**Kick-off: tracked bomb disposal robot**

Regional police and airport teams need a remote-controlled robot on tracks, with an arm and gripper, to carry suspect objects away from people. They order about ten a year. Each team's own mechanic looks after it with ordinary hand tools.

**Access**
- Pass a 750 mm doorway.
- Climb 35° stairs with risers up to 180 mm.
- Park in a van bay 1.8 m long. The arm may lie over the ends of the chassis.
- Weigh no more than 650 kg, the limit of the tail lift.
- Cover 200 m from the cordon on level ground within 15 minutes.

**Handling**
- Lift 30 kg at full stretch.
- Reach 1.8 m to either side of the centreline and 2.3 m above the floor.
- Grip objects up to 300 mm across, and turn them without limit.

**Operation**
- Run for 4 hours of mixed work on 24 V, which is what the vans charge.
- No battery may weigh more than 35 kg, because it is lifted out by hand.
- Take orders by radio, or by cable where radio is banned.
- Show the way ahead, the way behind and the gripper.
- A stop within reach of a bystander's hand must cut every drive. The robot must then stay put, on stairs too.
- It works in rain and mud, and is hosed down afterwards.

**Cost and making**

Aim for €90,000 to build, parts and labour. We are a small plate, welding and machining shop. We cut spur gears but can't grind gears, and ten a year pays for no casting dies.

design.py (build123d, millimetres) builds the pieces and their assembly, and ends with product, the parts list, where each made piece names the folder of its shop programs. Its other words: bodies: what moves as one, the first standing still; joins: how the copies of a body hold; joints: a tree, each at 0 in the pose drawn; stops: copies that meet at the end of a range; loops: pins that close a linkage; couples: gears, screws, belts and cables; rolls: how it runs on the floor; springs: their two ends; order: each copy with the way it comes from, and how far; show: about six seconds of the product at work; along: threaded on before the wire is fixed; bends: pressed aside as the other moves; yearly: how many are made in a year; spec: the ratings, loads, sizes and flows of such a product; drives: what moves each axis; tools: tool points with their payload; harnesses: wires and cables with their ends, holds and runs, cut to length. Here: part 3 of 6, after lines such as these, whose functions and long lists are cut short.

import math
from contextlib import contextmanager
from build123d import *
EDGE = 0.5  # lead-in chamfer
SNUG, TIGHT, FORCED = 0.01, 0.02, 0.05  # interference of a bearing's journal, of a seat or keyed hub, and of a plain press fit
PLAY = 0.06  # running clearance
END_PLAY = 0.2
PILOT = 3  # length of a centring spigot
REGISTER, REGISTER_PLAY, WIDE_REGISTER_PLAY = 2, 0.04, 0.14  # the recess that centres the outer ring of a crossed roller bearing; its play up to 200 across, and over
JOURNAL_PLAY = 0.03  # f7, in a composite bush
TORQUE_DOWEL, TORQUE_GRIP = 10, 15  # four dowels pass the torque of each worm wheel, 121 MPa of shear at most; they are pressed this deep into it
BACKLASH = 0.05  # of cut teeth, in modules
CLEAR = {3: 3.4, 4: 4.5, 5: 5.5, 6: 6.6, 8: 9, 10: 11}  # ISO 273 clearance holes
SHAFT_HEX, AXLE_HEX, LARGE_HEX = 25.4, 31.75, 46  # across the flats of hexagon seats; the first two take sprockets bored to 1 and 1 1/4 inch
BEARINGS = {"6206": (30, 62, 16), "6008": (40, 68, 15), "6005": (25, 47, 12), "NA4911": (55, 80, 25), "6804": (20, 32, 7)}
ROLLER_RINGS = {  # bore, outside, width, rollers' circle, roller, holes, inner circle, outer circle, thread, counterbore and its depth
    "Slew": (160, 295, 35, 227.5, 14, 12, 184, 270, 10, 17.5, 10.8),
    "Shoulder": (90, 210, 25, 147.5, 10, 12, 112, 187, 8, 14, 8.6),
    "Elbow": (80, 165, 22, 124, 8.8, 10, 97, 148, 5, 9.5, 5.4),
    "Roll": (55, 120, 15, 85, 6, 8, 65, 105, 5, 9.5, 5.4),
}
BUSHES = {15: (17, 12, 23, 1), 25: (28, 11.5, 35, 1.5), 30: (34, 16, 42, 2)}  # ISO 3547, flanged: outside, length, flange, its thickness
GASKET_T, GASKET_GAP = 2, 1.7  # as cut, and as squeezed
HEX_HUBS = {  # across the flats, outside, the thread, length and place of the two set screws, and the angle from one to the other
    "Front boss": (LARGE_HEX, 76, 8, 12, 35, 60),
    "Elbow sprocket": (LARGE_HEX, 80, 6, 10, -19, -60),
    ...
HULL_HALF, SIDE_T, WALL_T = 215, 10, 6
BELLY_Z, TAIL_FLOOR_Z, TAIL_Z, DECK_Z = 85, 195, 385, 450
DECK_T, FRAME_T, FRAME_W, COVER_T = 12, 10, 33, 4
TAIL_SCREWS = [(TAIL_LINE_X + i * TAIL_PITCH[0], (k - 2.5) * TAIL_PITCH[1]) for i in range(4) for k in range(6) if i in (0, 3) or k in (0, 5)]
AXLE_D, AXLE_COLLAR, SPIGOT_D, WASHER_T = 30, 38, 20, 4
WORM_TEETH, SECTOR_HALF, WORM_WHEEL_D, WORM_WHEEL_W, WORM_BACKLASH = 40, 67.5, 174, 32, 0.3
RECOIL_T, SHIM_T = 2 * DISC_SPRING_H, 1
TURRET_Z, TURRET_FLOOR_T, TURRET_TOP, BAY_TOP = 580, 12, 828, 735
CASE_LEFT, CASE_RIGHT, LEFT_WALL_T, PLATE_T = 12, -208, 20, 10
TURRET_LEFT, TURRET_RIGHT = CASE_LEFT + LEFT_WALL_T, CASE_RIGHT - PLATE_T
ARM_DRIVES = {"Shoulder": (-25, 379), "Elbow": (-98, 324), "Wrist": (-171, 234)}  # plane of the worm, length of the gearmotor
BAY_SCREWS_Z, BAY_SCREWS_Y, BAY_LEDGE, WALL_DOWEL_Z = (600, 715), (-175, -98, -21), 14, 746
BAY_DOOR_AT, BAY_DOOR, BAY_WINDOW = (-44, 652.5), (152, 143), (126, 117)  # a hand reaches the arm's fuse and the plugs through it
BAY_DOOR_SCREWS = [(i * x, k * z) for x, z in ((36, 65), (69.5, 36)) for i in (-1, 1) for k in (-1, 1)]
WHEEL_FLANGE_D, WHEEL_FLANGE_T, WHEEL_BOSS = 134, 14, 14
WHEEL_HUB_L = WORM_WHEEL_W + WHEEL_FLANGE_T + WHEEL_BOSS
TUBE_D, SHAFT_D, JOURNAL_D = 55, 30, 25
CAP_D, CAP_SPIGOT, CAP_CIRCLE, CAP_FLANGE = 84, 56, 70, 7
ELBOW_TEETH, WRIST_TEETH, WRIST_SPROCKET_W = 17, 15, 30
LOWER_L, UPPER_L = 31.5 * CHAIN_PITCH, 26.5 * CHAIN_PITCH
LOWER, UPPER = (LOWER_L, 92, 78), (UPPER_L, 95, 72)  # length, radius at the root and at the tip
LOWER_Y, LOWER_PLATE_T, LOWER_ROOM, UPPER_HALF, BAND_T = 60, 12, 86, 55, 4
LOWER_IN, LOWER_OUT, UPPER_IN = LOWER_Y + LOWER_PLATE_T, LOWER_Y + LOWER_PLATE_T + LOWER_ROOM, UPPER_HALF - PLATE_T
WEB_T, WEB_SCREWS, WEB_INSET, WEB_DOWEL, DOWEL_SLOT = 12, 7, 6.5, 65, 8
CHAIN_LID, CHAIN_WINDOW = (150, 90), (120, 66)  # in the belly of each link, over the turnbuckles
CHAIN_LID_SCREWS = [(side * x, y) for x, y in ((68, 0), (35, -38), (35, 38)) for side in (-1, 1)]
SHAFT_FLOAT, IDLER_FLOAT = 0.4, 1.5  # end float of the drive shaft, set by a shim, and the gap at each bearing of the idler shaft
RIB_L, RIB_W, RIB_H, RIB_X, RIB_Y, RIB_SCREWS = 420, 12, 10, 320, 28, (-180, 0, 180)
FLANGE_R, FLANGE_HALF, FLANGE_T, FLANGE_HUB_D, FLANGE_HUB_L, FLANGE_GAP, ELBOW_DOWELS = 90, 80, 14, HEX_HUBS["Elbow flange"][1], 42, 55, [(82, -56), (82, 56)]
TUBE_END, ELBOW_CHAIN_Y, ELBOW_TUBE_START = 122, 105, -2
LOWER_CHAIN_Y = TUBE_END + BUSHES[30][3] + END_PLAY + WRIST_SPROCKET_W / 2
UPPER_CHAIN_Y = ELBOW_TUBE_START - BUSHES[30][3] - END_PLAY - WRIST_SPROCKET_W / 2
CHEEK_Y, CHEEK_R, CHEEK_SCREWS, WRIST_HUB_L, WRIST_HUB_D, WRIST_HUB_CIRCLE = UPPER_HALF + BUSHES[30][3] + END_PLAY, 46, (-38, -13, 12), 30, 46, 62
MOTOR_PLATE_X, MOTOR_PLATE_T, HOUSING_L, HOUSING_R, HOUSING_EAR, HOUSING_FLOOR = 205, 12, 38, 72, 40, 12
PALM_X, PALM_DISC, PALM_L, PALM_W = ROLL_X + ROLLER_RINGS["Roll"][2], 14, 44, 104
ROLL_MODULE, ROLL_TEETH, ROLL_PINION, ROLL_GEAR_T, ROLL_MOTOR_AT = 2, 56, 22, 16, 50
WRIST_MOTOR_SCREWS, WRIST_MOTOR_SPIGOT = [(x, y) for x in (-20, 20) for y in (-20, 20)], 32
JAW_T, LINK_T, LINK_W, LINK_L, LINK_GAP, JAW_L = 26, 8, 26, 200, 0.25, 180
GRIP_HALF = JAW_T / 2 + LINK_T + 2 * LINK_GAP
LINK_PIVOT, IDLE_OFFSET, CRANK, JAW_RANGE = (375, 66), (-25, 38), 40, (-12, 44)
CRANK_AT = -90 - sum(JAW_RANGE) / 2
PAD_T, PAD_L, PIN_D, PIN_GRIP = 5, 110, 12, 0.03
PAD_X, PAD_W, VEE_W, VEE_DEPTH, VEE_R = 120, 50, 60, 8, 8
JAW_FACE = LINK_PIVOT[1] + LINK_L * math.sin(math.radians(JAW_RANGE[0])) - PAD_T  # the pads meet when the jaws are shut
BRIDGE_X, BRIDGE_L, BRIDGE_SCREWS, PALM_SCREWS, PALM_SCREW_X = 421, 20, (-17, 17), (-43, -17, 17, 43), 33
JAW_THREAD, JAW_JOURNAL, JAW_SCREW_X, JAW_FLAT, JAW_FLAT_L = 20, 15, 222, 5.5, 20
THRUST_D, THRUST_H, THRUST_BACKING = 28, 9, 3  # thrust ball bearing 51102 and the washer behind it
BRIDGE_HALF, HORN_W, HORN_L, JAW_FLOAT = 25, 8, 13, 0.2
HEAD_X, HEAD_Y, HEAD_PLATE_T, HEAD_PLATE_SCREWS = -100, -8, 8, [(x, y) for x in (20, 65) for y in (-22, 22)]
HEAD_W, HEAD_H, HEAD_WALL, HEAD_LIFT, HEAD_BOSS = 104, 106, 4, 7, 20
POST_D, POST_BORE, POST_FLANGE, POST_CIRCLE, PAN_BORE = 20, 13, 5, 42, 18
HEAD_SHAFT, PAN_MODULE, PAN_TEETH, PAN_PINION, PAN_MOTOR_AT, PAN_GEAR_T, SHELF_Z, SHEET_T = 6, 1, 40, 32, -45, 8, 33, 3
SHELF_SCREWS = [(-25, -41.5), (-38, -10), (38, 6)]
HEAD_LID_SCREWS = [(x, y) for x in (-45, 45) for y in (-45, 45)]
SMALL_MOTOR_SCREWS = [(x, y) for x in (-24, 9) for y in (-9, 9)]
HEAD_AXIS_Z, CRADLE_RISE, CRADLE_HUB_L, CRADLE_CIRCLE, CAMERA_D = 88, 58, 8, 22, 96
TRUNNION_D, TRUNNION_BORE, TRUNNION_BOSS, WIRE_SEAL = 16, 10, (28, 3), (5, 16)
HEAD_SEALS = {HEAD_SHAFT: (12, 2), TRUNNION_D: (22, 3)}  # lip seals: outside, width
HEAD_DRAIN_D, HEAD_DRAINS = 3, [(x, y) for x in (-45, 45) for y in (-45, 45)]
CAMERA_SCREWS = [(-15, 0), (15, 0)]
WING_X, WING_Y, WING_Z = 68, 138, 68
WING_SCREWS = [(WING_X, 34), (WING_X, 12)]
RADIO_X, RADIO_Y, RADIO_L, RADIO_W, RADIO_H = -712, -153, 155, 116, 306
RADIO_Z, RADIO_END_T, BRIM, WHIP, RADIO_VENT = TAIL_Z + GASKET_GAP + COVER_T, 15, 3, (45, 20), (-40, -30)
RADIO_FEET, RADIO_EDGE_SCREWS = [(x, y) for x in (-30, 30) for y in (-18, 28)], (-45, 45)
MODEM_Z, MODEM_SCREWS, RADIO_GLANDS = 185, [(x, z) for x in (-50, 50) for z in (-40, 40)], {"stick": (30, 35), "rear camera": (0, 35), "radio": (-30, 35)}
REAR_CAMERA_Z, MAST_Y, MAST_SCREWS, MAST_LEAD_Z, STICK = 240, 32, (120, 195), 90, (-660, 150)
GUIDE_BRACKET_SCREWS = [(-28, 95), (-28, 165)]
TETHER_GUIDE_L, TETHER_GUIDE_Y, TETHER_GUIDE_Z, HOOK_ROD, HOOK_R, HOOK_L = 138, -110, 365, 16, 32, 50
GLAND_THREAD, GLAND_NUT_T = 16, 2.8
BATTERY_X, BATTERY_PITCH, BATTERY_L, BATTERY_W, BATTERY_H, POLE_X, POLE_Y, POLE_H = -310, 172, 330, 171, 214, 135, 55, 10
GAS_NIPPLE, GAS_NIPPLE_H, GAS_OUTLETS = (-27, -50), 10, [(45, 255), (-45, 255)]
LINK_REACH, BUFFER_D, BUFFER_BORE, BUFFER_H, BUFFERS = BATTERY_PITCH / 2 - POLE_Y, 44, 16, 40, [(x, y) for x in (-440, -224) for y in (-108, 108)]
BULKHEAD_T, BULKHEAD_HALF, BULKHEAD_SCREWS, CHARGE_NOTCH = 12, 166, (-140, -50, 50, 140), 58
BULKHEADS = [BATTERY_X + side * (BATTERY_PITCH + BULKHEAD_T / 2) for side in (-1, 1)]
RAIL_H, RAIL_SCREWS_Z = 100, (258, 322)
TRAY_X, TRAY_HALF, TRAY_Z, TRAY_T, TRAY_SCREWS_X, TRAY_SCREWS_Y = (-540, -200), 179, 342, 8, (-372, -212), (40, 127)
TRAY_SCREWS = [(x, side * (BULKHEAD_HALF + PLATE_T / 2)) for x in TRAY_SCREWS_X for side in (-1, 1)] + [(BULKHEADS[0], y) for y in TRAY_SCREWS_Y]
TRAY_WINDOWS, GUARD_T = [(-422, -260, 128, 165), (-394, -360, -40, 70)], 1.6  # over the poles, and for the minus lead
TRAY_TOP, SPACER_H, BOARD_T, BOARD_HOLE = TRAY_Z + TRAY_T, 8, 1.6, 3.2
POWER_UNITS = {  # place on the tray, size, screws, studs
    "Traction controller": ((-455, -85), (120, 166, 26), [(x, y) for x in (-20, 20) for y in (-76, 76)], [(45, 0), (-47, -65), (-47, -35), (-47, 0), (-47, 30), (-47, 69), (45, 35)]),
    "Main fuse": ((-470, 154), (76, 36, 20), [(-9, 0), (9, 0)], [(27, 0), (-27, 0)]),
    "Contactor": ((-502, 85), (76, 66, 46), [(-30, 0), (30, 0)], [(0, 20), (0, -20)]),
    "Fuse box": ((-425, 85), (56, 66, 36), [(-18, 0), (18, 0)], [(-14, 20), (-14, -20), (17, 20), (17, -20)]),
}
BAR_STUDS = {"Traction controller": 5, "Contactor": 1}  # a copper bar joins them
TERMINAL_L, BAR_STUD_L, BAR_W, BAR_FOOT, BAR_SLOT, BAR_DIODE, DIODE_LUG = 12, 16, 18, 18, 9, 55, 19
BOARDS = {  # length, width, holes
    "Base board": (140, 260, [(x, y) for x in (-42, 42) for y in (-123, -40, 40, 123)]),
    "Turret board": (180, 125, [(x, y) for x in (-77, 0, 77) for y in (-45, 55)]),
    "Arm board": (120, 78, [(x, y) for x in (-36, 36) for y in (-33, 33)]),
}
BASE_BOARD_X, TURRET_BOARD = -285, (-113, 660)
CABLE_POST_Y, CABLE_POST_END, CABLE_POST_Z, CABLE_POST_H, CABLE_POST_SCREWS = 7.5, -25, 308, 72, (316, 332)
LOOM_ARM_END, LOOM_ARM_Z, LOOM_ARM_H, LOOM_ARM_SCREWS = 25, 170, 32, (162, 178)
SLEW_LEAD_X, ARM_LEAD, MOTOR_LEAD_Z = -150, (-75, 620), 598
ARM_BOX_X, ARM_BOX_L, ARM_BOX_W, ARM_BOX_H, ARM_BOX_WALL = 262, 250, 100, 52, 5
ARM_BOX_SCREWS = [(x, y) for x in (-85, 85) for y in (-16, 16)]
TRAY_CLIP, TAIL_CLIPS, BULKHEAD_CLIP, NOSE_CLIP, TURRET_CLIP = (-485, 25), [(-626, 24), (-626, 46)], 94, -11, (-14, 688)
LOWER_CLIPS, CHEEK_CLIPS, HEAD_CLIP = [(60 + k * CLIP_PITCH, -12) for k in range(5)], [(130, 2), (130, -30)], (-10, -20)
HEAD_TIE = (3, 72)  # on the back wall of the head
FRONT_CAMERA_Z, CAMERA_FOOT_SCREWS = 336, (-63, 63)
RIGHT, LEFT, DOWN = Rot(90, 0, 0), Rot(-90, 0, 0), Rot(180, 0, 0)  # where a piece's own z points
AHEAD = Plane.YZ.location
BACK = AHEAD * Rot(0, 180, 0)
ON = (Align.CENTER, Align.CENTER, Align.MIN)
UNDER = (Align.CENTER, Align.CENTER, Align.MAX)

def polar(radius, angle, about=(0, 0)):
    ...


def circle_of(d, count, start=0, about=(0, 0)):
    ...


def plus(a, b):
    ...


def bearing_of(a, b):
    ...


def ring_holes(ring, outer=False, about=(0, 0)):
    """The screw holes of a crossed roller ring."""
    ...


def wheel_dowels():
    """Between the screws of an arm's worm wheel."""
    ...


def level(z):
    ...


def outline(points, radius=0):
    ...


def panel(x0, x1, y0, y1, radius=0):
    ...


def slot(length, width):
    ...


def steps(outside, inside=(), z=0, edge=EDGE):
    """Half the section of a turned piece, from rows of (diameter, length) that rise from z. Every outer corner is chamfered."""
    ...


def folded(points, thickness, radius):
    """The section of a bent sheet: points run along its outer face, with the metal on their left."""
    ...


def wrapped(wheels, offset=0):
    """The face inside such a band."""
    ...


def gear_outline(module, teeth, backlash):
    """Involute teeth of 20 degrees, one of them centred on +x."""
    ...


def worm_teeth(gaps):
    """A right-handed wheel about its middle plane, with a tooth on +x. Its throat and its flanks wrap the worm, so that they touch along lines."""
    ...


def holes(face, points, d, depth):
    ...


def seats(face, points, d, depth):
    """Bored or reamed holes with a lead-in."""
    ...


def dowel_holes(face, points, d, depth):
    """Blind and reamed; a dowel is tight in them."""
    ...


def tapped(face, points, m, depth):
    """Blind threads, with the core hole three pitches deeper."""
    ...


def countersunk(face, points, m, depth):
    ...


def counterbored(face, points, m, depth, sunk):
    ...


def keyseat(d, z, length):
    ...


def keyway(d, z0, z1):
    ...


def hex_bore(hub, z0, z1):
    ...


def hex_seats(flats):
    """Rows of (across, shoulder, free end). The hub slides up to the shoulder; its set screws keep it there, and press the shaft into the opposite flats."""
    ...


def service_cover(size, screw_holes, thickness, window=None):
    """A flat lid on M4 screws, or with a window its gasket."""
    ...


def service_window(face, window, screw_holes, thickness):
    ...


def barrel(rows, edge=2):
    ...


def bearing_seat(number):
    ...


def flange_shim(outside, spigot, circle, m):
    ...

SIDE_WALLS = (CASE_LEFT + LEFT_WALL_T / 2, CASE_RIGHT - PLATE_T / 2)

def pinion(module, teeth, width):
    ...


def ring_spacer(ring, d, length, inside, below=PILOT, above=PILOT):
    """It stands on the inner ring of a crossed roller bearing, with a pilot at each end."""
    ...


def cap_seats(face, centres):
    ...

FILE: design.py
def make_bay_back():
    with BuildPart() as back:
        extrude(panel(TURRET_RIGHT - 2, TURRET_LEFT, TURRET_Z - TURRET_FLOOR_T, BAY_TOP, 3), COVER_T)
        holes(level(COVER_T), [(y, z) for y in SIDE_WALLS for z in BAY_SCREWS_Z], CLEAR[5], COVER_T)
        holes(level(COVER_T), [(y, MOTOR_LEAD_Z) for y, _ in ARM_DRIVES.values()], GLAND_THREAD, COVER_T)
    return back.part


def make_bay_door():
    return service_cover(BAY_DOOR, BAY_DOOR_SCREWS, COVER_T)


def make_door_gasket():
    return service_cover(BAY_DOOR, BAY_DOOR_SCREWS, GASKET_T, BAY_WINDOW)


def make_worm_wheel():
    face = level(WORM_WHEEL_W / 2)
    with BuildPart() as wheel:
        worm_teeth(WORM_TEETH)
        seats(face, [(0, 0)], ROLLER_RINGS["Shoulder"][0], WORM_WHEEL_W)
        holes(face, ring_holes("Shoulder"), CLEAR[8], WORM_WHEEL_W)
        holes(face, wheel_dowels(), TORQUE_DOWEL - TIGHT, WORM_WHEEL_W)
    return wheel.part


def worm_wheel_hub(bore):
    """Pressed onto its shaft on the bench, up to the collar."""
    length = WHEEL_HUB_L
    with BuildPart() as hub:
        revolve(steps([(ROLLER_RINGS["Shoulder"][0] - PLAY, WORM_WHEEL_W), (WHEEL_FLANGE_D, WHEEL_FLANGE_T), (bore + 25, WHEEL_BOSS)], [(bore - FORCED, length)], z=-WORM_WHEEL_W), Axis.Z)
        holes(level(WHEEL_FLANGE_T), ring_holes("Shoulder"), 8, WHEEL_FLANGE_T)
        holes(level(WHEEL_FLANGE_T), wheel_dowels(), TORQUE_DOWEL + TIGHT, WHEEL_FLANGE_T)
        keyway(bore, -WORM_WHEEL_W, length - WORM_WHEEL_W)
    return hub.part


def make_elbow_wheel_hub():
    return worm_wheel_hub(TUBE_D)


def make_wrist_wheel_hub():
    return worm_wheel_hub(SHAFT_D)


def make_bearing_cap():
    _, seat, width = BEARINGS["6005"]
    with BuildPart() as cap:
        revolve(steps([(CAP_SPIGOT - 0.02, PLATE_T), (CAP_D, CAP_FLANGE)], [bearing_seat("6005"), (seat - 6, 2), (0, PLATE_T + CAP_FLANGE - width - 2)], z=-PLATE_T), Axis.Z)
        holes(level(CAP_FLANGE), circle_of(CAP_CIRCLE, 4, 45), CLEAR[5], CAP_FLANGE)
    return cap.part


def make_cap_shim():
    """Its thickness is chosen on the built arm, to give the drive shaft its end float"""
    return flange_shim(CAP_D, CAP_SPIGOT, CAP_CIRCLE, 5)


# ---------------------------------------------------------------- Arm; the z of each shaft is the arm's y

TUBE_START, NEEDLE_START, WRIST_HUB_START = [ARM_DRIVES[name][0] - WORM_WHEEL_W / 2 for name in ("Elbow", "Shoulder", "Wrist")]
SHAFT_COLLAR = (WRIST_HUB_START + WHEEL_HUB_L, TUBE_START - BUSHES[30][3] - END_PLAY)
LOWER_SEAT, UPPER_SEAT, AXLE_END = LOWER_CHAIN_Y - WRIST_SPROCKET_W / 2, UPPER_CHAIN_Y + WRIST_SPROCKET_W / 2, CHEEK_Y + WRIST_HUB_L - EDGE
FLANGE_SEAT, AXLE_SEAT = ELBOW_TUBE_START + FLANGE_HUB_L, UPPER_SEAT - WRIST_SPROCKET_W
JOURNAL, RUNNING_D = (JOURNAL_D - SNUG, BEARINGS["6005"][2]), SHAFT_D - JOURNAL_PLAY  # g6: the bearings slide on
DRIVE_SHOULDER = LOWER_OUT + SHIM_T - SHAFT_FLOAT
IDLER_JOURNAL, IDLER_SHOULDERS = (JOURNAL[0], JOURNAL[1] + IDLER_FLOAT), (IDLER_FLOAT - UPPER_IN, LOWER_OUT - IDLER_FLOAT)  # its sprockets locate it, on the flanges of the elbow tube's bushes
SHAFTS = {  # start, turned rows, hexagon seats
    "Drive tube": (TUBE_START, [(TUBE_D + TIGHT, WHEEL_HUB_L), (62, NEEDLE_START - TUBE_START - WHEEL_HUB_L), (TUBE_D - TIGHT, TUBE_END - NEEDLE_START)], [(LARGE_HEX, LOWER_IN, TUBE_END)]),
    "Elbow tube": (ELBOW_TUBE_START, [(TUBE_D, FLANGE_HUB_L), (62, LOWER_IN - FLANGE_SEAT), (TUBE_D, TUBE_END - LOWER_IN)], [(LARGE_HEX, FLANGE_SEAT, ELBOW_TUBE_START), (LARGE_HEX, LOWER_IN, TUBE_END)]),
    "Drive shaft": (CASE_RIGHT - JOURNAL[1], [JOURNAL, (SHAFT_D + TIGHT, SHAFT_COLLAR[0] - CASE_RIGHT), (AXLE_COLLAR, SHAFT_COLLAR[1] - SHAFT_COLLAR[0]), (RUNNING_D, DRIVE_SHOULDER - SHAFT_COLLAR[1]), JOURNAL],
                    [(SHAFT_HEX, LOWER_SEAT, DRIVE_SHOULDER)]),
    "Idler shaft": (-UPPER_IN - JOURNAL[1], [IDLER_JOURNAL, (RUNNING_D, IDLER_SHOULDERS[1] - IDLER_SHOULDERS[0]), IDLER_JOURNAL],
                    [(SHAFT_HEX, UPPER_SEAT, IDLER_SHOULDERS[0]), (SHAFT_HEX, LOWER_SEAT, IDLER_SHOULDERS[1])]),
    "Wrist axle": (-AXLE_END, [(RUNNING_D, AXLE_END + AXLE_SEAT), (AXLE_COLLAR, -2 * AXLE_SEAT), (RUNNING_D, AXLE_END + AXLE_SEAT)],
                   [(SHAFT_HEX, -CHEEK_Y, -AXLE_END), (AXLE_HEX, UPPER_SEAT, AXLE_SEAT), (SHAFT_HEX, CHEEK_Y, AXLE_END)]),
}
SHAFT_KEYS = {"Drive tube": (TUBE_D, TUBE_START + WHEEL_HUB_L / 2, 50), "Drive shaft": (SHAFT_D, WRIST_HUB_START + WHEEL_HUB_L / 2, 50)}  # diameter, middle and length


def shaft_blank(name):
    (start, rows, _), seat = SHAFTS[name], BUSHES[30][:2]
    with BuildPart(mode=Mode.PRIVATE) as blank:
        revolve(steps(rows, [seat, (SHAFT_D + 2, sum(row[1] for row in rows) - 2 * seat[1]), seat] if "tube" in name else (), z=start), Axis.Z)
    return blank.part


def arm_shaft(name):
    with BuildPart(mode=Mode.PRIVATE) as shaft:
        add(shaft_blank(name))
        hex_seats(SHAFTS[name][2])
        if name in SHAFT_KEYS:
            keyseat(*SHAFT_KEYS[name])
    return shaft.part


def make_drive_tube():
    return arm_shaft("Drive tube")


def make_elbow_tube():
    return arm_shaft("Elbow tube")


def make_drive_shaft():
    return arm_shaft("Drive shaft")


def make_idler_shaft():
    return arm_shaft("Idler shaft")


def make_wrist_axle():
    with BuildPart() as shaft:
        add(arm_shaft("Wrist axle"))
        for face in (level(0), DOWN):
            tapped(face * level(AXLE_END), [(0, 0)], 10, 24)
    return shaft.part


def elbow_flange_blank():
    _, outside, width = ROLLER_RINGS["Elbow"][:3]
    seat = UPPER_IN - width - ELBOW_TUBE_START
    top = level(seat + width - END_PLAY)
    with BuildPart(mode=Mode.PRIVATE) as blank:
        with BuildSketch(Plane.XY.offset(seat - FLANGE_T)):
            add(wrapped([((0, 0), FLANGE_R), *[(dowel, 16) for dowel in ELBOW_DOWELS]]))
            Rectangle(4 * FLANGE_R, 2 * FLANGE_HALF, mode=Mode.INTERSECT)
        extrude(amount=FLANGE_T + width - END_PLAY)
        with BuildSketch(Plane.XY.offset(seat)):
            Circle((outside + REGISTER_PLAY) / 2)
            Rectangle(2 * FLANGE_GAP, 2 * FLANGE_R)
        extrude(amount=width, mode=Mode.SUBTRACT)
        holes(level(seat), [(0, 0)], 134, 2)
        holes(level(seat), ring_holes("Elbow", True), CLEAR[5], FLANGE_T)
        Cylinder(FLANGE_HUB_D / 2, FLANGE_HUB_L, align=ON)
        holes(level(FLANGE_HUB_L), [(0, 0)], LARGE_HEX - PLAY, FLANGE_HUB_L)
        dowel_holes(top, ELBOW_DOWELS, 12, 16)
    return blank.part


def make_elbow_flange():
    """Two lips centre it on the elbow bearing's outer ring, and two dowels pass its torque to the upper arm"""
    with BuildPart() as flange:
        add(elbow_flange_blank())
        hex_bore("Elbow flange", 0, FLANGE_HUB_L)
    return flange.part


def taper(link):
    length, root, tip = link
    return math.degrees(math.asin((root - tip) / length))


def web_length(link):
    return link[0] * math.cos(math.radians(taper(link)))


def web_screws(link):
    return [30 + (web_length(link) - 60) * k / (WEB_SCREWS - 1) for k in range(WEB_SCREWS)]


def plate_screws(link):
    row = [polar(along, -taper(link), polar(link[1] - WEB_INSET, 90 - taper(link))) for along in web_screws(link)]
    return row + [(x, -z) for x, z in row]


def plate_dowels(link, back):
    """One near the root of the back web, whose side is given, and one near the tip of the belly web."""
    points = [polar(along, -taper(link), polar(link[1] - WEB_INSET, 90 - taper(link))) for along in (WEB_DOWEL, web_length(link) - WEB_DOWEL)]
    return [(x, side * z) for (x, z), side in zip(points, (back, -back))]


def cover_dowel_holes(link, back):
    """A round hole places the cover, and a slot that points at it clocks it."""
    first, second = plate_dowels(link, back)
    seats(level(PLATE_T), [first], 6 + TIGHT, PLATE_T)
    extrude(Pos(*second) * Rot(0, 0, bearing_of(first, second)) * slot(DOWEL_SLOT, 6 + PLAY), PLATE_T, mode=Mode.SUBTRACT)


def back_of(link):
    """The outer face of a link's upper web, from where it leaves the round root."""
    return Rot(0, taper(link), 0) * level(link[1])


def link_outline(link):
    return wrapped([((0, 0), link[1]), ((link[0], 0), link[2])])


def make_lower_inner_plate():
    face, elbow = level(LOWER_PLATE_T), (LOWER_L, 0)
    with BuildPart() as plate:
        extrude(link_outline(LOWER), LOWER_PLATE_T)
        for ring, centre in (("Shoulder", (0, 0)), ("Elbow", elbow)):
            seats(face, [centre], ROLLER_RINGS[ring][0], LOWER_PLATE_T)
            holes(face, ring_holes(ring, about=centre), CLEAR[ROLLER_RINGS[ring][8]], LOWER_PLATE_T)
        seats(face, wheel_dowels(), TORQUE_DOWEL + TIGHT, LOWER_PLATE_T)
    return plate.part


def make_lower_outer_plate():
    with BuildPart() as plate:
        extrude(link_outline(LOWER), PLATE_T)
        cap_seats(level(PLATE_T), [(0, 0), (LOWER_L, 0)])
        holes(level(PLATE_T), plate_screws(LOWER), CLEAR[5], PLATE_T)
        cover_dowel_holes(LOWER, -1)
    return plate.part


def make_upper_left_plate():
    face = level(PLATE_T)
    with BuildPart() as plate:
        extrude(link_outline(UPPER), PLATE_T)
        holes(face, [(0, 0)], 134, PLATE_T)
        holes(face, ring_holes("Elbow", True), 5, PLATE_T)
        seats(face, ELBOW_DOWELS, 12 + TIGHT, PLATE_T)
        seats(face, [(UPPER_L, 0)], BUSHES[30][0], PLATE_T)
    return plate.part


def make_upper_right_plate():
    face = level(PLATE_T)
    with BuildPart() as plate:
        extrude(link_outline(UPPER), PLATE_T)
        cap_seats(face, [(0, 0)])
        seats(face, [(UPPER_L, 0)], BUSHES[30][0], PLATE_T)
        countersunk(face, plate_screws(UPPER), 5, PLATE_T)
        cover_dowel_holes(UPPER, 1)
    return plate.part


def web(link, room):
    """Its outer face lies on z = 0."""
    extrude(panel(0, web_length(link), -room / 2, room / 2), -WEB_T)


def lower_web():
    web(LOWER, LOWER_ROOM)
    tapped(LEFT * level(LOWER_ROOM / 2), [(x, WEB_INSET) for x in web_screws(LOWER)], 5, 12)
    dowel_holes(LEFT * level(LOWER_ROOM / 2), [(WEB_DOWEL, WEB_INSET)], 6, 16)


def make_lower_belly_web():
    with BuildPart() as strip:
        lower_web()
        service_window(Pos(web_length(LOWER) / 2, 0), CHAIN_WINDOW, CHAIN_LID_SCREWS, WEB_T)
    return strip.part


def make_lower_back_web():
    with BuildPart() as strip:
        lower_web()
        holes(level(0), LOWER_CLIPS + [(RIB_X + x, side * RIB_Y) for x in RIB_SCREWS for side in (-1, 1)], 5, WEB_T)
    return strip.part


def make_cable_rib():
    """Two of them guard the cable on the lower arm's back."""
    with BuildPart() as rib:
        extrude(panel(-RIB_L / 2, RIB_L / 2, -RIB_W / 2, RIB_W / 2, 4), RIB_H)
        holes(level(RIB_H), [(x, 0) for x in RIB_SCREWS], CLEAR[5], RIB_H)
    return rib.part


def upper_web():
    web(UPPER, 2 * UPPER_IN)
    tapped(RIGHT * level(UPPER_IN), [(x, -WEB_INSET) for x in web_screws(UPPER)], 5, 12)
    dowel_holes(RIGHT * level(UPPER_IN), [(WEB_DOWEL, -WEB_INSET)], 6, 16)


def make_upper_belly_web():
    with BuildPart() as strip:
        upper_web()
        service_window(Pos(web_length(UPPER) / 2, 0), CHAIN_WINDOW, CHAIN_LID_SCREWS, WEB_T)
    return strip.part

def make_upper_back_web():
    with BuildPart() as strip:
        upper_web()
        holes(level(0), HEAD_PLATE_SCREWS, 6, WEB_T)
        holes(level(0), [plus((ARM_BOX_X, 0), screw) for screw in ARM_BOX_SCREWS], 5, WEB_T)
    return strip.part


def make_chain_lid():
    return service_cover(CHAIN_LID, CHAIN_LID_SCREWS, COVER_T)


def make_chain_gasket():
    return service_cover(CHAIN_LID, CHAIN_LID_SCREWS, GASKET_T, CHAIN_WINDOW)


def end_band(radius, wrap, room):
    """Rolled round the end of a link; its middle lies on +x."""
    with BuildPart() as band:
        revolve(Rot(0, 0, -wrap / 2) * (Plane.XZ * panel(radius - BAND_T, radius, 0, room)), Axis.Z, wrap)
    return band.part


def make_lower_root_band():
    return end_band(LOWER[1], 180 + 2 * taper(LOWER), LOWER_ROOM)


def make_lower_tip_band():
    return end_band(LOWER[2], 180 - 2 * taper(LOWER), LOWER_ROOM)


def make_upper_root_band():
    return end_band(UPPER[1], 180 + 2 * taper(UPPER), 2 * UPPER_IN)


def make_upper_tip_band():
    return end_band(UPPER[2], 180 - 2 * taper(UPPER), 2 * UPPER_IN)


# ---------------------------------------------------------------- Wrist and gripper

ROLL_MOTOR = polar(ROLL_MODULE * (ROLL_TEETH + ROLL_PINION) / 2, ROLL_MOTOR_AT)
HOUSING_WHEELS = [((0, 0), HOUSING_R), (ROLL_MOTOR, HOUSING_EAR)]
HOUSING_SCREWS = [polar(HOUSING_R - 6, angle) for angle in (-50, -90, -130, 150, 116)] + [polar(HOUSING_EAR - 6, angle, ROLL_MOTOR) for angle in (-10, 95)]
HOUSING_DOWELS = [polar(HOUSING_R - 6, -110), polar(HOUSING_EAR - 6, 15, ROLL_MOTOR)]
IDLE_PIVOT = plus(LINK_PIVOT, IDLE_OFFSET)
GRIP_PLATE_SCREWS = [(PALM_X + PALM_SCREW_X, y) for y in PALM_SCREWS] + [(BRIDGE_X + BRIDGE_L / 2, y) for y in BRIDGE_SCREWS]


def wrist_hub_blank():
    with BuildPart(mode=Mode.PRIVATE) as blank:
        revolve(steps([(WRIST_HUB_D - PLAY, PLATE_T), (78, 8), (HEX_HUBS["Wrist hub"][1], WRIST_HUB_L - PLATE_T - 8)], [(SHAFT_HEX - PLAY, WRIST_HUB_L)]), Axis.Z)
        holes(level(PLATE_T + 8), circle_of(WRIST_HUB_CIRCLE, 6, 30), CLEAR[6], 8)
    return blank.part


def make_wrist_hub():
    with BuildPart() as hub:
        add(wrist_hub_blank())
        hex_bore("Wrist hub", 0, WRIST_HUB_L)
    return hub.part


def make_wrist_cheek():
    face = level(PLATE_T)
    with BuildPart() as cheek:
        with BuildSketch():
            Circle(CHEEK_R)
            add(outline([(0, -CHEEK_R), (MOTOR_PLATE_X, -CHEEK_R), (MOTOR_PLATE_X, 26), (135, 26), (105, CHEEK_R), (0, CHEEK_R)]))
        extrude(amount=PLATE_T)
        seats(face, [(0, 0)], WRIST_HUB_D, PLATE_T)
        holes(face, circle_of(WRIST_HUB_CIRCLE, 6, 30), 6, PLATE_T)
        countersunk(face, WING_SCREWS, 5, PLATE_T)
        holes(face, CHEEK_CLIPS, 5, PLATE_T)
        tapped(AHEAD * level(MOTOR_PLATE_X), [(z, PLATE_T / 2) for z in CHEEK_SCREWS], 6, 18)
    return cheek.part


def make_motor_plate():
    face, motors, edge = level(MOTOR_PLATE_T), [(0, 0), ROLL_MOTOR], CHEEK_Y + PLATE_T + 4
    with BuildPart() as plate:
        with BuildSketch():
            add(wrapped(HOUSING_WHEELS))
            add(panel(-edge, edge, -CHEEK_R - 2, 26, 4))
        extrude(amount=MOTOR_PLATE_T)
        seats(face, motors, WRIST_MOTOR_SPIGOT, MOTOR_PLATE_T)
        counterbored(face, [plus(motor, screw) for motor in motors for screw in WRIST_MOTOR_SCREWS], 5, MOTOR_PLATE_T, 6)
        counterbored(face, [(side * (CHEEK_Y + PLATE_T / 2), z) for side in (-1, 1) for z in CHEEK_SCREWS], 6, MOTOR_PLATE_T, 7)
        holes(face, HOUSING_SCREWS, 5, MOTOR_PLATE_T)
        seats(face, HOUSING_DOWELS, 6 + TIGHT, MOTOR_PLATE_T)
    return plate.part


def make_roll_housing():
    """Its open side is on top; the bearing sits on z = 0."""
    face = level(HOUSING_L)
    wheels = [((-x, y), r) for (x, y), r in HOUSING_WHEELS]
    with BuildPart() as housing:
        extrude(level(-REGISTER) * wrapped(wheels), HOUSING_L + REGISTER)
        seats(DOWN * level(REGISTER), [(0, 0)], ROLLER_RINGS["Roll"][1] + REGISTER_PLAY, REGISTER)
        dowel_holes(face, [(-x, y) for x, y in HOUSING_DOWELS], 6, 16)
        extrude(face * wrapped(wheels, -12), HOUSING_FLOOR - HOUSING_L, mode=Mode.SUBTRACT)
        holes(face, [(0, 0)], 92, HOUSING_L)
        seats(level(HOUSING_FLOOR), [wheels[1][0]], 32, 5)  # room for the pinion's washer and screw
        holes(level(HOUSING_FLOOR), ring_holes("Roll", True), 5, HOUSING_FLOOR)
        holes(face, [(-x, y) for x, y in HOUSING_SCREWS], CLEAR[5], HOUSING_L + REGISTER)
    return housing.part


def make_roll_gear():
    with BuildPart() as gear:
        extrude(gear_outline(ROLL_MODULE, ROLL_TEETH, BACKLASH * ROLL_MODULE), ROLL_GEAR_T)
        holes(level(ROLL_GEAR_T), [(0, 0)], 40, ROLL_GEAR_T)
        seats(level(ROLL_GEAR_T), [(0, 0)], ROLLER_RINGS["Roll"][0], 4)
        counterbored(DOWN, ring_holes("Roll"), 5, ROLL_GEAR_T, 4)
    return gear.part


def make_roll_spacer():
    length = HOUSING_L - ROLL_GEAR_T - 6
    return ring_spacer("Roll", 78, length, [(40, length + 6)])


def make_roll_pinion():
    return pinion(ROLL_MODULE, ROLL_PINION, ROLL_GEAR_T + 2)


def make_palm():
    with BuildPart() as palm:
        revolve(steps([(ROLLER_RINGS["Roll"][0] - PLAY, PILOT), (78, PALM_DISC)], z=-PILOT, edge=0), Axis.Z)
        extrude(level(PALM_DISC) * panel(-PALM_W / 2, PALM_W / 2, -GRIP_HALF, GRIP_HALF), PALM_L - PALM_DISC)
        seats(level(PALM_L), [(0, 0)], BUSHES[15][0], PALM_L + PILOT)
        counterbored(level(PALM_L), ring_holes("Roll"), 5, PALM_L, PALM_L - PALM_DISC)
        for face, z in ((LEFT, -PALM_SCREW_X), (RIGHT, PALM_SCREW_X)):
            tapped(face * level(GRIP_HALF), [(y, z) for y in PALM_SCREWS], 6, 13)
    return palm.part


def make_bridge():
    """Its horns stop the crosshead before it reaches anything that turns with the screw."""
    with BuildPart() as bridge:
        extrude(panel(-BRIDGE_HALF, BRIDGE_HALF, -GRIP_HALF, GRIP_HALF), BRIDGE_L)
        for side in (-1, 1):
            extrude(panel(side * (BRIDGE_HALF - HORN_W), side * BRIDGE_HALF, -GRIP_HALF, GRIP_HALF), -HORN_L)
        seats(level(BRIDGE_L), [(0, 0)], BUSHES[15][0], BRIDGE_L)
        for face, z in ((LEFT, -BRIDGE_L / 2), (RIGHT, BRIDGE_L / 2)):
            tapped(face * level(GRIP_HALF), [(y, z) for y in BRIDGE_SCREWS], 6, 13)
    return bridge.part


def make_gripper_plate():
    half = [(PALM_X + 21, PALM_W / 2 + 2), plus(IDLE_PIVOT, (-12, 20)), plus(IDLE_PIVOT, (16, 20)), (BRIDGE_X + BRIDGE_L - 1, 28)]
    with BuildPart() as plate:
        extrude(outline(half + [(x, -y) for x, y in half[::-1]], 10), PLATE_T)
        seats(level(PLATE_T), [(x, side * y) for x, y in (LINK_PIVOT, IDLE_PIVOT) for side in (-1, 1)], PIN_D + 0.05, PLATE_T)
        holes(level(PLATE_T), GRIP_PLATE_SCREWS, CLEAR[6], PLATE_T)
    return plate.part


JAW_COLLAR_X = PALM_X + PALM_L + BUSHES[15][3] + END_PLAY
JAW_THREAD_X = (JAW_COLLAR_X + 14, BRIDGE_X - THRUST_H - THRUST_BACKING)


def make_jaw_screw():
    """Its flatted end floats in the gearmotor's output, so that only the two bushes guide it."""
    (start, end), journal = JAW_THREAD_X, JAW_JOURNAL - TIGHT
    with BuildPart() as screw:
        revolve(steps([(JAW_JOURNAL - JAW_FLOAT, JAW_FLAT_L), (journal, JAW_COLLAR_X - JAW_SCREW_X - JAW_FLAT_L), (23, 6), (16, start - JAW_COLLAR_X - 6),
                       (JAW_THREAD, end - start), (journal, BRIDGE_X + BRIDGE_L - end)], z=JAW_SCREW_X), Axis.Z)
        extrude(level(JAW_SCREW_X) * panel(JAW_FLAT - JAW_FLOAT / 2, 10, -10, 10), JAW_FLAT_L, mode=Mode.SUBTRACT)
    return screw.part


def make_backing_washer():
    with BuildPart() as washer:
        revolve(steps([(THRUST_D - 2, THRUST_BACKING)], [(JAW_JOURNAL + 0.3, THRUST_BACKING)], edge=0), Axis.Z)
    return washer.part


def make_crosshead():
    reach = [LINK_PIVOT[1] + polar(CRANK, CRANK_AT + swing)[1] for swing in (sum(JAW_RANGE) / 2, JAW_RANGE[0])]
    with BuildPart() as nut:
        with BuildSketch():
            RectangleRounded(28, 90, 5)
            with Locations((0, sum(reach) / 2), (0, -sum(reach) / 2)):
                SlotCenterToCenter(reach[1] - reach[0] + 2, PIN_D + 0.1, rotation=90, mode=Mode.SUBTRACT)
        extrude(amount=JAW_T / 2, both=True)
        holes(AHEAD * level(14), [(0, 0)], JAW_THREAD, 28)
    return nut.part


def finger_link(ends):
    with BuildPart() as link:
        with BuildSketch():
            for end, radius in ends:
                add(wrapped([((0, 0), LINK_W / 2), (end, radius)]))
        extrude(amount=LINK_T / 2, both=True)
        seats(level(LINK_T / 2), [(0, 0), *[end for end, _ in ends]], PIN_D - PIN_GRIP, LINK_T)
    return link.part


def make_drive_link():
    return finger_link([((LINK_L, 0), LINK_W / 2), (polar(CRANK, CRANK_AT), 12)])


def make_idle_link():
    return finger_link([((LINK_L, 0), LINK_W / 2)])


VEE = [(PAD_X - VEE_W / 2, -JAW_FACE), (PAD_X, VEE_DEPTH - JAW_FACE), (PAD_X + VEE_W / 2, -JAW_FACE)]


def pad_section():
    return folded([(PAD_X + PAD_L / 2, -JAW_FACE), *VEE[::-1], (PAD_X - PAD_L / 2, -JAW_FACE)], PAD_T, VEE_R)


def make_jaw():
    """A vee across its broad finger keeps a round load from swinging."""
    with BuildPart() as jaw:
        extrude(outline([(-14, -14), (45, -JAW_FACE), (JAW_L, -JAW_FACE), (JAW_L, 0), (60, 30), plus(IDLE_OFFSET, (5, 16)), plus(IDLE_OFFSET, (-22, 8))], 5), PAD_W / 2, both=True)
        extrude(pad_section() + Pos(0, -PAD_T / 2) * outline(VEE), PAD_W / 2, both=True, mode=Mode.SUBTRACT)
        for side in (-1, 1):
            extrude(level(side * JAW_T / 2) * panel(-JAW_L, PAD_X - PAD_L / 2, -JAW_L, JAW_L), side * PAD_W, mode=Mode.SUBTRACT)
        seats(level(JAW_T / 2), [(0, 0), IDLE_OFFSET], PIN_D + 0.05, JAW_T)
        tapped(AHEAD * level(JAW_L), [(-JAW_FACE / 2, 0)], 5, 10)  # socket for a distance whisker
    return jaw.part


def make_jaw_pad():
    with BuildPart() as pad:
        extrude(pad_section(), PAD_W / 2, both=True)
    return pad.part


# ---------------------------------------------------------------- Camera head

PAN_MOTOR = polar(PAN_MODULE * (PAN_TEETH + PAN_PINION) / 2, PAN_MOTOR_AT)
CRADLE_HALF = HEAD_W / 2 + 1 + CRADLE_HUB_L


def make_head_plate():
    face, post = level(HEAD_PLATE_T), (HEAD_X, HEAD_Y)
    with BuildPart() as plate:
        extrude(panel(HEAD_X - 38, 82, -38, 38, 16), HEAD_PLATE_T)
        holes(face, HEAD_PLATE_SCREWS, CLEAR[6], HEAD_PLATE_T)
        seats(face, [post], POST_D, HEAD_PLATE_T)
        holes(face, circle_of(POST_CIRCLE, 4, 45, post), 4, HEAD_PLATE_T)
        holes(face, [HEAD_CLIP], 5, HEAD_PLATE_T)
    return plate.part


def make_head_post():
    rows = [(POST_D - PLAY, 4), (54, POST_FLANGE), (23, HEAD_LIFT - POST_FLANGE), (POST_D + SNUG, HEAD_BOSS), (PAN_BORE + FORCED, 1 + PAN_GEAR_T)]
    with BuildPart() as post:
        revolve(steps(rows, [(POST_BORE, sum(row[1] for row in rows))], z=-4), Axis.Z)
        countersunk(level(POST_FLANGE), circle_of(POST_CIRCLE, 4, 45), 4, POST_FLANGE)
    return post.part


def make_pan_gear():
    with BuildPart() as gear:
        extrude(gear_outline(PAN_MODULE, PAN_TEETH, 2 * BACKLASH * PAN_MODULE), PAN_GEAR_T)
        Cylinder(11.5, PAN_GEAR_T + 1, align=ON)
        seats(level(PAN_GEAR_T + 1), [(0, 0)], PAN_BORE, PAN_GEAR_T + 1)
    return gear.part


def make_pan_pinion():
    with BuildPart() as gear:
        extrude(gear_outline(PAN_MODULE, PAN_PINION, 2 * BACKLASH * PAN_MODULE), PAN_GEAR_T)
        seats(level(PAN_GEAR_T), [(0, 0)], HEAD_SHAFT - TIGHT, PAN_GEAR_T)
    return gear.part


def make_head_housing():
    half, (_, seat, width) = HEAD_W / 2, BEARINGS["6804"]
    room, (boss, boss_h) = half - HEAD_WALL, TRUNNION_BOSS
    drive, idle = Pos(0, half, HEAD_AXIS_Z) * LEFT * Rot(0, 0, -90), Pos(0, -half, HEAD_AXIS_Z) * RIGHT
    with BuildPart() as housing:
        extrude(panel(-half, half, -half, half, 8), HEAD_H)
        extrude(level(HEAD_WALL) * panel(-room, room, -room, room, 4), HEAD_H, mode=Mode.SUBTRACT)
        Cylinder(seat / 2 + 5, HEAD_BOSS, align=ON)
        with Locations(*SHELF_SCREWS):
            Cylinder(5, SHELF_Z, align=ON)
        with Locations(*[(x, y, HEAD_H) for x, y in HEAD_LID_SCREWS]):
            Cylinder(5, 16, align=UNDER)
        with Locations((-room, *HEAD_TIE)):
            Box(5, 5, 12, align=(Align.MIN, Align.CENTER, Align.CENTER))
            Box(2.5, 5, 5, align=(Align.MIN, Align.CENTER, Align.CENTER), mode=Mode.SUBTRACT)
        holes(level(HEAD_BOSS), [(0, 0)], seat - 4, HEAD_BOSS)
        for face in (level(HEAD_BOSS), DOWN):
            seats(face, [(0, 0)], seat + 0.4, width)  # the rings are bonded in on a mandrel; the gap takes up the print's scatter
        holes(level(SHELF_Z), SHELF_SCREWS, 2.3, 10)
        holes(level(HEAD_H), HEAD_LID_SCREWS, 2.3, 10)
        holes(level(HEAD_WALL), HEAD_DRAINS, HEAD_DRAIN_D, HEAD_WALL)
        holes(drive, [(0, 0)], 8, HEAD_WALL)
        countersunk(drive, SMALL_MOTOR_SCREWS, 3, HEAD_WALL)
        with Locations(idle):
            Cylinder(boss / 2, HEAD_WALL + boss_h, align=UNDER)
        holes(idle, [(0, 0)], TRUNNION_D + 0.4, HEAD_WALL + boss_h)
        for face, seal in zip((drive, idle), HEAD_SEALS.values()):
            holes(face, [(0, 0)], seal[0] + 0.2, seal[1])  # the seals are bonded in too
    return housing.part


def make_head_lid():
    with BuildPart() as lid:
        extrude(panel(-HEAD_W / 2, HEAD_W / 2, -HEAD_W / 2, HEAD_W / 2, 8), 2)
        holes(level(2), HEAD_LID_SCREWS, CLEAR[3], 2)
    return lid.part


def make_motor_shelf():
    face = level(SHEET_T)
    with BuildPart() as shelf:
        extrude(outline([(-44, -4), (-44, -37), (-34, -47), (-19, -47), (-15, -43.5), (37, -43.5), (44, -37), (44, 12), (24, 12), (14, -12), (-22, -12), (-30, -4)], 2), SHEET_T)
        holes(face, SHELF_SCREWS, CLEAR[3], SHEET_T)
        holes(face, [PAN_MOTOR], 8, SHEET_T)
        countersunk(DOWN, [(PAN_MOTOR[0] + x, y - PAN_MOTOR[1]) for x, y in SMALL_MOTOR_SCREWS], 3, SHEET_T)
    return shelf.part


def make_cradle_hub():
    with BuildPart() as hub:
        revolve(steps([(30, CRADLE_HUB_L)], [(HEAD_SHAFT, CRADLE_HUB_L)]), Axis.Z)
        holes(level(CRADLE_HUB_L), circle_of(CRADLE_CIRCLE, 2, 90), 4, CRADLE_HUB_L)
        holes(AHEAD * level(15), [(0, CRADLE_HUB_L / 2)], 4, 15)
    return hub.part


def make_cradle_trunnion():
    """The camera's wires pass through it, in a rubber seal."""
    journal = 1 + HEAD_WALL + TRUNNION_BOSS[1]
    with BuildPart() as hub:
        revolve(steps([(TRUNNION_D, journal), (30, CRADLE_HUB_L)], [(TRUNNION_BORE, journal + CRADLE_HUB_L)], z=-journal), Axis.Z)
        holes(level(CRADLE_HUB_L), circle_of(CRADLE_CIRCLE, 2, 90), 4, CRADLE_HUB_L)
    return hub.part


def make_cradle():
    outer, top = CRADLE_HALF + SHEET_T, CRADLE_RISE + SHEET_T
    with BuildPart() as cradle:
        extrude(Plane.YZ * folded([(outer, -18), (outer, top), (-outer, top), (-outer, -18)], SHEET_T, 4), 24, both=True)
        holes(level(top), CAMERA_SCREWS, CLEAR[5], SHEET_T)
        for face in (LEFT, RIGHT):
            holes(face * level(outer), [(0, 0)], 10.5, SHEET_T)
            holes(face * level(outer), circle_of(CRADLE_CIRCLE, 2, 90), CLEAR[4], SHEET_T)
    return cradle.part


def make_main_camera():
    """A sealed zoom camera with a sunshade, and a lamp on each side."""
    r = CAMERA_D / 2
    with BuildPart() as camera:
        extrude(panel(-24, 24, -18, 18, 4), 12)
        add(Pos(-55, 0, r + 4) * AHEAD * barrel([(CAMERA_D, 125)], 0))
        fillet(camera.edges().filter_by(GeomType.CIRCLE).sort_by(Axis.X)[0], 22)
        holes(Pos(70, 0, r + 4) * AHEAD, [(0, 0)], CAMERA_D - 8, 18)
        for side in (-1, 1):
            add(Pos(25, side * (r + 12), r + 4) * AHEAD * barrel([(34, 42)]))
            holes(Pos(67, side * (r + 12), r + 4) * AHEAD, [(0, 0)], 22, 3)
        tapped(DOWN, CAMERA_SCREWS, 5, 10)
    return camera.part


def make_drive_camera():
    """A camera between two lamps, on one foot; they look along x."""
    with BuildPart() as camera:
        extrude(panel(-18, 18, -70, 70, 6), 16)
        for y in (-40, 0, 40):
            add(Pos(0, y, 12) * barrel([(34, 66 if y else 70)]))
            holes(Pos(17, y, 52) * AHEAD, [(0, 0)], 22, 6)
        holes(level(16), [(0, y) for y in CAMERA_FOOT_SCREWS], CLEAR[5], 16)
        tapped(BACK * level(18), [(y, 8) for y in (-40, 40)], 5, 12)
    return camera.part


def make_rear_camera():
    with BuildPart() as camera:
        revolve(steps([(44, 55), (52, 40)], [(0, 89), (44, 6)], edge=1.5), Axis.Z)
        tapped(DOWN, [(0, -14), (0, 14)], 5, 10)
    return camera.part


def make_camera_wing():
    foot = CHEEK_Y + PLATE_T
    with BuildPart() as wing:
        extrude(outline([(foot, 0), (foot + 80, 0), (WING_Y + 72, WING_Z - 20), (WING_Y + 72, WING_Z), (foot, WING_Z)]), 10, both=True)
        tapped(BACK * level(-foot), [(-z, 0) for _, z in WING_SCREWS], 5, 14)
        tapped(LEFT * level(WING_Z), [(WING_Y + y, 0) for y in CAMERA_FOOT_SCREWS], 5, 12)
    return wing.part


# ---------------------------------------------------------------- Radio box and stern fittings

RADIO_ROOM = (RADIO_L / 2 - COVER_T, RADIO_W / 2 - COVER_T)
RADIO_WALL = LEFT * Rot(0, 0, 180) * level(RADIO_W / 2)
FOOT_SCREWS = [(x, y) for x, y in TAIL_SCREWS if abs(x - RADIO_X) < RADIO_L / 2 and abs(y - RADIO_Y) < RADIO_W / 2]  # the tail cover's screws that stand inside the box


def make_radio_shell():
    x, y = RADIO_L / 2, RADIO_W / 2
    with BuildPart() as shell:
        extrude(folded([(x, -y), (x, y), (-x, y), (-x, -y)], COVER_T, 6), RADIO_H)
        holes(RADIO_WALL, [(along, z) for along in RADIO_EDGE_SCREWS for z in (PLATE_T / 2 + 3, RADIO_H - PLATE_T / 2 - 3)], CLEAR[5], COVER_T)
        holes(RADIO_WALL, [plus((0, MODEM_Z), screw) for screw in MODEM_SCREWS], 4, COVER_T)
        holes(RADIO_WALL, RADIO_GLANDS.values(), GLAND_THREAD, COVER_T)
        holes(AHEAD * level(x), [(MAST_Y, z) for z in MAST_SCREWS], CLEAR[5], COVER_T)
        holes(AHEAD * level(x), [(MAST_Y, MAST_LEAD_Z)], 11, COVER_T)
        holes(BACK * level(x), [(0, REAR_CAMERA_Z + z) for z in (-14, 14)] + GUIDE_BRACKET_SCREWS, CLEAR[5], COVER_T)
        holes(BACK * level(x), [(0, REAR_CAMERA_Z)], 13, COVER_T)
    return shell.part


def radio_end():
    """Round in the shell's bends, and square at the door."""
    half = RADIO_ROOM[0] - 0.3
    extrude(panel(-half, half, -RADIO_W / 2, RADIO_ROOM[1], 7) + panel(-half, half, -RADIO_W / 2, 0), RADIO_END_T)
    tapped(LEFT * level(RADIO_ROOM[1]), [(x, -8) for x in RADIO_EDGE_SCREWS], 5, 10)
    tapped(RIGHT * level(RADIO_W / 2), [(x, 8) for x in RADIO_EDGE_SCREWS], 5, 10)


def make_radio_foot():
    with BuildPart() as foot:
        radio_end()
        holes(level(RADIO_END_T), RADIO_FEET, 6, RADIO_END_T)
        holes(Pos(-RADIO_X, -RADIO_Y, RADIO_END_T), FOOT_SCREWS, CLEAR[6], RADIO_END_T)
    return foot.part


def make_radio_roof():
    """It lies upside down; its brim laps over the shell and the door."""
    x, y = RADIO_L / 2 + BRIM, RADIO_W / 2 + BRIM
    with BuildPart() as roof:
        radio_end()
        extrude(panel(-x, x, -y - SHEET_T, y, 5), -BRIM)
        holes(level(RADIO_END_T), [(-x, y) for x, y in (WHIP, RADIO_VENT)], GLAND_THREAD, RADIO_END_T + BRIM)
    return roof.part


def make_radio_door():
    with BuildPart() as door:
        extrude(panel(-RADIO_L / 2, RADIO_L / 2, 0, RADIO_H, 4), SHEET_T)
        holes(level(SHEET_T), [(x, z) for x in RADIO_EDGE_SCREWS for z in (8, RADIO_H - 8)], CLEAR[5], SHEET_T)
    return door.part


def make_radio_modem():
    with BuildPart() as modem:
        extrude(panel(-57, 57, -50, 50, 4), 4)
        extrude(panel(-42, 42, -50, 50, 3), 38)
        holes(level(4), MODEM_SCREWS, CLEAR[4], 4)
    return modem.part


def make_whip_aerial():
    with BuildPart() as aerial:
        revolve(steps([(GLAND_THREAD, RADIO_END_T + BRIM), (26, 17), (130, 5), (12, 90), (5, 230)], z=-RADIO_END_T - BRIM), Axis.Z)
    return aerial.part


def make_video_aerial():
    with BuildPart() as aerial:
        extrude(level(RADIO_H) * panel(28, 48, -10, 10, 3), MAST_LEAD_Z - RADIO_H - 10)
        add(Pos(38, 0, RADIO_H - 2) * barrel([(7, 130), (3, 115)], EDGE))
        for z in (*MAST_SCREWS, MAST_LEAD_Z):
            add(level(z) * AHEAD * barrel([(14, 32)], EDGE))
        tapped(BACK, [(0, z) for z in MAST_SCREWS], 5, 10)
    return aerial.part


def make_stick_aerial():
    with BuildPart() as aerial:
        revolve(steps([(34, 60), (24, 50), (15, 210)], edge=2), Axis.Z)
        tapped(DOWN, [(0, 0)], 6, 12)
    return aerial.part


def make_tether_cleat():
    """The tether's strain relief hooks into it."""
    with BuildPart() as cleat:
        extrude(outline([(0, 80), (30, 105), (90, 62), (100, 70), (100, 180), (0, 180)], 3), PLATE_T)
        holes(level(PLATE_T), [(82, 95)], 14, PLATE_T)
        tapped(BACK, [(-z, PLATE_T / 2) for _, z in GUIDE_BRACKET_SCREWS], 5, 12)
    return cleat.part


def make_tether_guide():
    with BuildPart() as guide:
        with BuildLine() as path:
            Line((0, 0), (TETHER_GUIDE_L, 0))
            CenterArc((TETHER_GUIDE_L, -HOOK_R), HOOK_R, 90, -180)
            Line((TETHER_GUIDE_L, -2 * HOOK_R), (TETHER_GUIDE_L - HOOK_L, -2 * HOOK_R))
        with BuildSketch(Plane.YZ):
            Circle(HOOK_ROD / 2)
        sweep(path=path.line)
    return guide.part


def make_isolator():
    with BuildPart() as switch:
        extrude(panel(-30, 30, -30, 30, 6), -40)
        add(barrel([(25, 22)], EDGE))
        extrude(level(20) * panel(-4, 4, -11, 11, 2), 22)
        tapped(level(0), [(0, -22), (0, 22)], 5, 10)
        studs(level(-40) * DOWN, [(-16, 0), (16, 0)])
    return switch.part


def make_tether_socket():
    with BuildPart() as socket:
        extrude(panel(-16, 16, -29, 29, 6), -14)
        add(level(-30) * barrel([(25, 56)], EDGE))
        holes(level(26), [(0, 0)], 20, 12)
        tapped(level(0), [(0, -22), (0, 22)], 5, 8)
    return socket.part


def make_stop_button():
    with BuildPart() as button:
        revolve(steps([(20, 32), (22, 15), (29.5, 11), (18, 9), (40, 19)], z=-47, edge=0), Axis.Z)
        fillet(button.edges().sort_by(Axis.Z)[-1], 9)
    return button.part


def make_stop_button_nut():
    with BuildPart() as nut:
        revolve(steps([(29, 6)], [(22, 6)]), Axis.Z)
    return nut.part


# ---------------------------------------------------------------- Supply and electronics

def make_battery():
    """Its lid has a sunk handle, and a nipple that gathers the gas of all cells."""
    with BuildPart() as battery:
        extrude(panel(-BATTERY_L / 2, BATTERY_L / 2, -BATTERY_W / 2, BATTERY_W / 2, 8), BATTERY_H)
        extrude(level(BATTERY_H) * panel(-60, 60, -36, 36, 8), -32, mode=Mode.SUBTRACT)
        extrude(level(BATTERY_H) * panel(-60, 60, -11, 11), -8)
        with Locations((*GAS_NIPPLE, BATTERY_H)):
            Box(12, 12, GAS_NIPPLE_H + 6, align=ON)
        with Locations((POLE_X, POLE_Y, BATTERY_H), (-POLE_X, POLE_Y, BATTERY_H)):
            Cylinder(10, POLE_H, align=ON)
        tapped(level(BATTERY_H + POLE_H), [(POLE_X, POLE_Y), (-POLE_X, POLE_Y)], 8, 12)
    return battery.part


def make_battery_link():
    with BuildPart() as link:
        extrude(panel(-LINK_REACH - 14, LINK_REACH + 14, -12, 12, 5), SHEET_T)
        holes(level(SHEET_T), [(LINK_REACH, 0), (-LINK_REACH, 0)], CLEAR[8], SHEET_T)
    return link.part


def make_battery_pad():
    with BuildPart() as pad:
        revolve(steps([(BUFFER_D, BUFFER_H)], [(BUFFER_BORE, BUFFER_H)], edge=0), Axis.Z)
    return pad.part


def make_bulkhead():
    floor = BELLY_Z + WALL_T
    with BuildPart() as wall:
        extrude(panel(-BULKHEAD_HALF, BULKHEAD_HALF, floor, TRAY_Z), BULKHEAD_T)
        extrude(panel(CHARGE_NOTCH - 8, CHARGE_NOTCH + 8, TRAY_Z - 28, TRAY_Z + 10, 6), BULKHEAD_T, mode=Mode.SUBTRACT)
        for side, face in ((1, AHEAD), (-1, BACK)):
            extrude(panel(side * 30, side * 140, floor + 50, TRAY_Z - 50, 20), BULKHEAD_T, mode=Mode.SUBTRACT)
            tapped(face * level(BULKHEAD_HALF), [(side * z, BULKHEAD_T / 2) for z in RAIL_SCREWS_Z], 6, 13)
        holes(level(BULKHEAD_T), [(side * GAS_NIPPLE[0], floor + BATTERY_H + GAS_NIPPLE_H) for side in (-1, 1)], 13, BULKHEAD_T)
        tapped(RIGHT * level(-floor), [(y, BULKHEAD_T / 2) for y in BULKHEAD_SCREWS], 6, 18)
        tapped(LEFT * level(TRAY_Z), [(y, -BULKHEAD_T / 2) for y in (*TRAY_SCREWS_Y, BULKHEAD_CLIP)], 5, 12)
        countersunk(DOWN, [(CABLE_POST_Y + PLATE_T / 2, -z) for z in CABLE_POST_SCREWS + LOOM_ARM_SCREWS], 5, BULKHEAD_T)
    return wall.part


def make_battery_rail():
    with BuildPart() as rail:
        extrude(panel(BULKHEADS[0] - 10, BULKHEADS[1] + 10, TRAY_Z - RAIL_H, TRAY_Z, 4), PLATE_T)
        holes(level(PLATE_T), [(x, z) for x in BULKHEADS for z in RAIL_SCREWS_Z], CLEAR[6], PLATE_T)
        tapped(LEFT * level(TRAY_Z), [(x, -PLATE_T / 2) for x in TRAY_SCREWS_X], 5, 12)
    return rail.part


def make_tray():
    """It holds the batteries down, and lifts out through the hatch with all that it carries."""
    face = level(TRAY_T)
    with BuildPart() as tray:
        extrude(panel(*TRAY_X, -TRAY_HALF, TRAY_HALF, 10), TRAY_T)
        for window in TRAY_WINDOWS:
            extrude(panel(*window, 10), TRAY_T, mode=Mode.SUBTRACT)
        holes(face, TRAY_SCREWS, CLEAR[5], TRAY_T)
        holes(face, [TRAY_CLIP], 5, TRAY_T)
        holes(face, [plus(place, screw) for place, _, feet, _ in POWER_UNITS.values() for screw in feet], 4, TRAY_T)
        holes(face, [plus((BASE_BOARD_X, 0), hole) for hole in BOARDS["Base board"][2]], 3, TRAY_T)
    return tray.part


def make_pole_guard():
    """Lines the tray's window, so that neither a key on a pole screw nor the unfused lead can touch metal"""
    x0, x1, y0, y1 = TRAY_WINDOWS[0]

    def window(inset):
        return panel(x0 + inset, x1 - inset, y0 + inset, y1 - inset, 10 - inset)

    with BuildPart() as guard:
        extrude(window(END_PLAY), TRAY_T + GUARD_T)
        extrude(panel(x0 - 1, x1 + 8, y0 - 8, y1, 10), -GUARD_T)
        extrude(window(END_PLAY + GUARD_T), 2 * TRAY_T, both=True, mode=Mode.SUBTRACT)
    return guard.part


def studs(face, points):
    """M6 terminal studs, each with its nut above the room for the ring terminals."""
    with BuildPart(mode=Mode.PRIVATE) as stud:
        Cylinder(3, TERMINAL_L, align=ON)
        extrude(level(5) * outline(circle_of(11.5, 6)), 5)
    add([face * Pos(*point) * stud.part for point in points])


def make_power_unit(name):
    _, (length, width, height), feet, terminals = POWER_UNITS[name]
    with BuildPart() as unit:
        extrude(panel(-length / 2, length / 2, -width / 2, width / 2, 5), height - 5)
        with Locations(*terminals):
            Cylinder(7, height, align=ON)
        if name in BAR_STUDS:
            with Locations(terminals[BAR_STUDS[name]]):
                Cylinder(3, height + BAR_STUD_L, align=ON)
        studs(level(height), [point for k, point in enumerate(terminals) if k != BAR_STUDS.get(name)])
        counterbored(level(height - 5), feet, 4, height - 5, height - 13)
    return unit.part


def bar_stud(name):
    centre, size, _, terminals = POWER_UNITS[name]
    return Vector(*plus(centre, terminals[BAR_STUDS[name]]), TRAY_TOP + size[2])
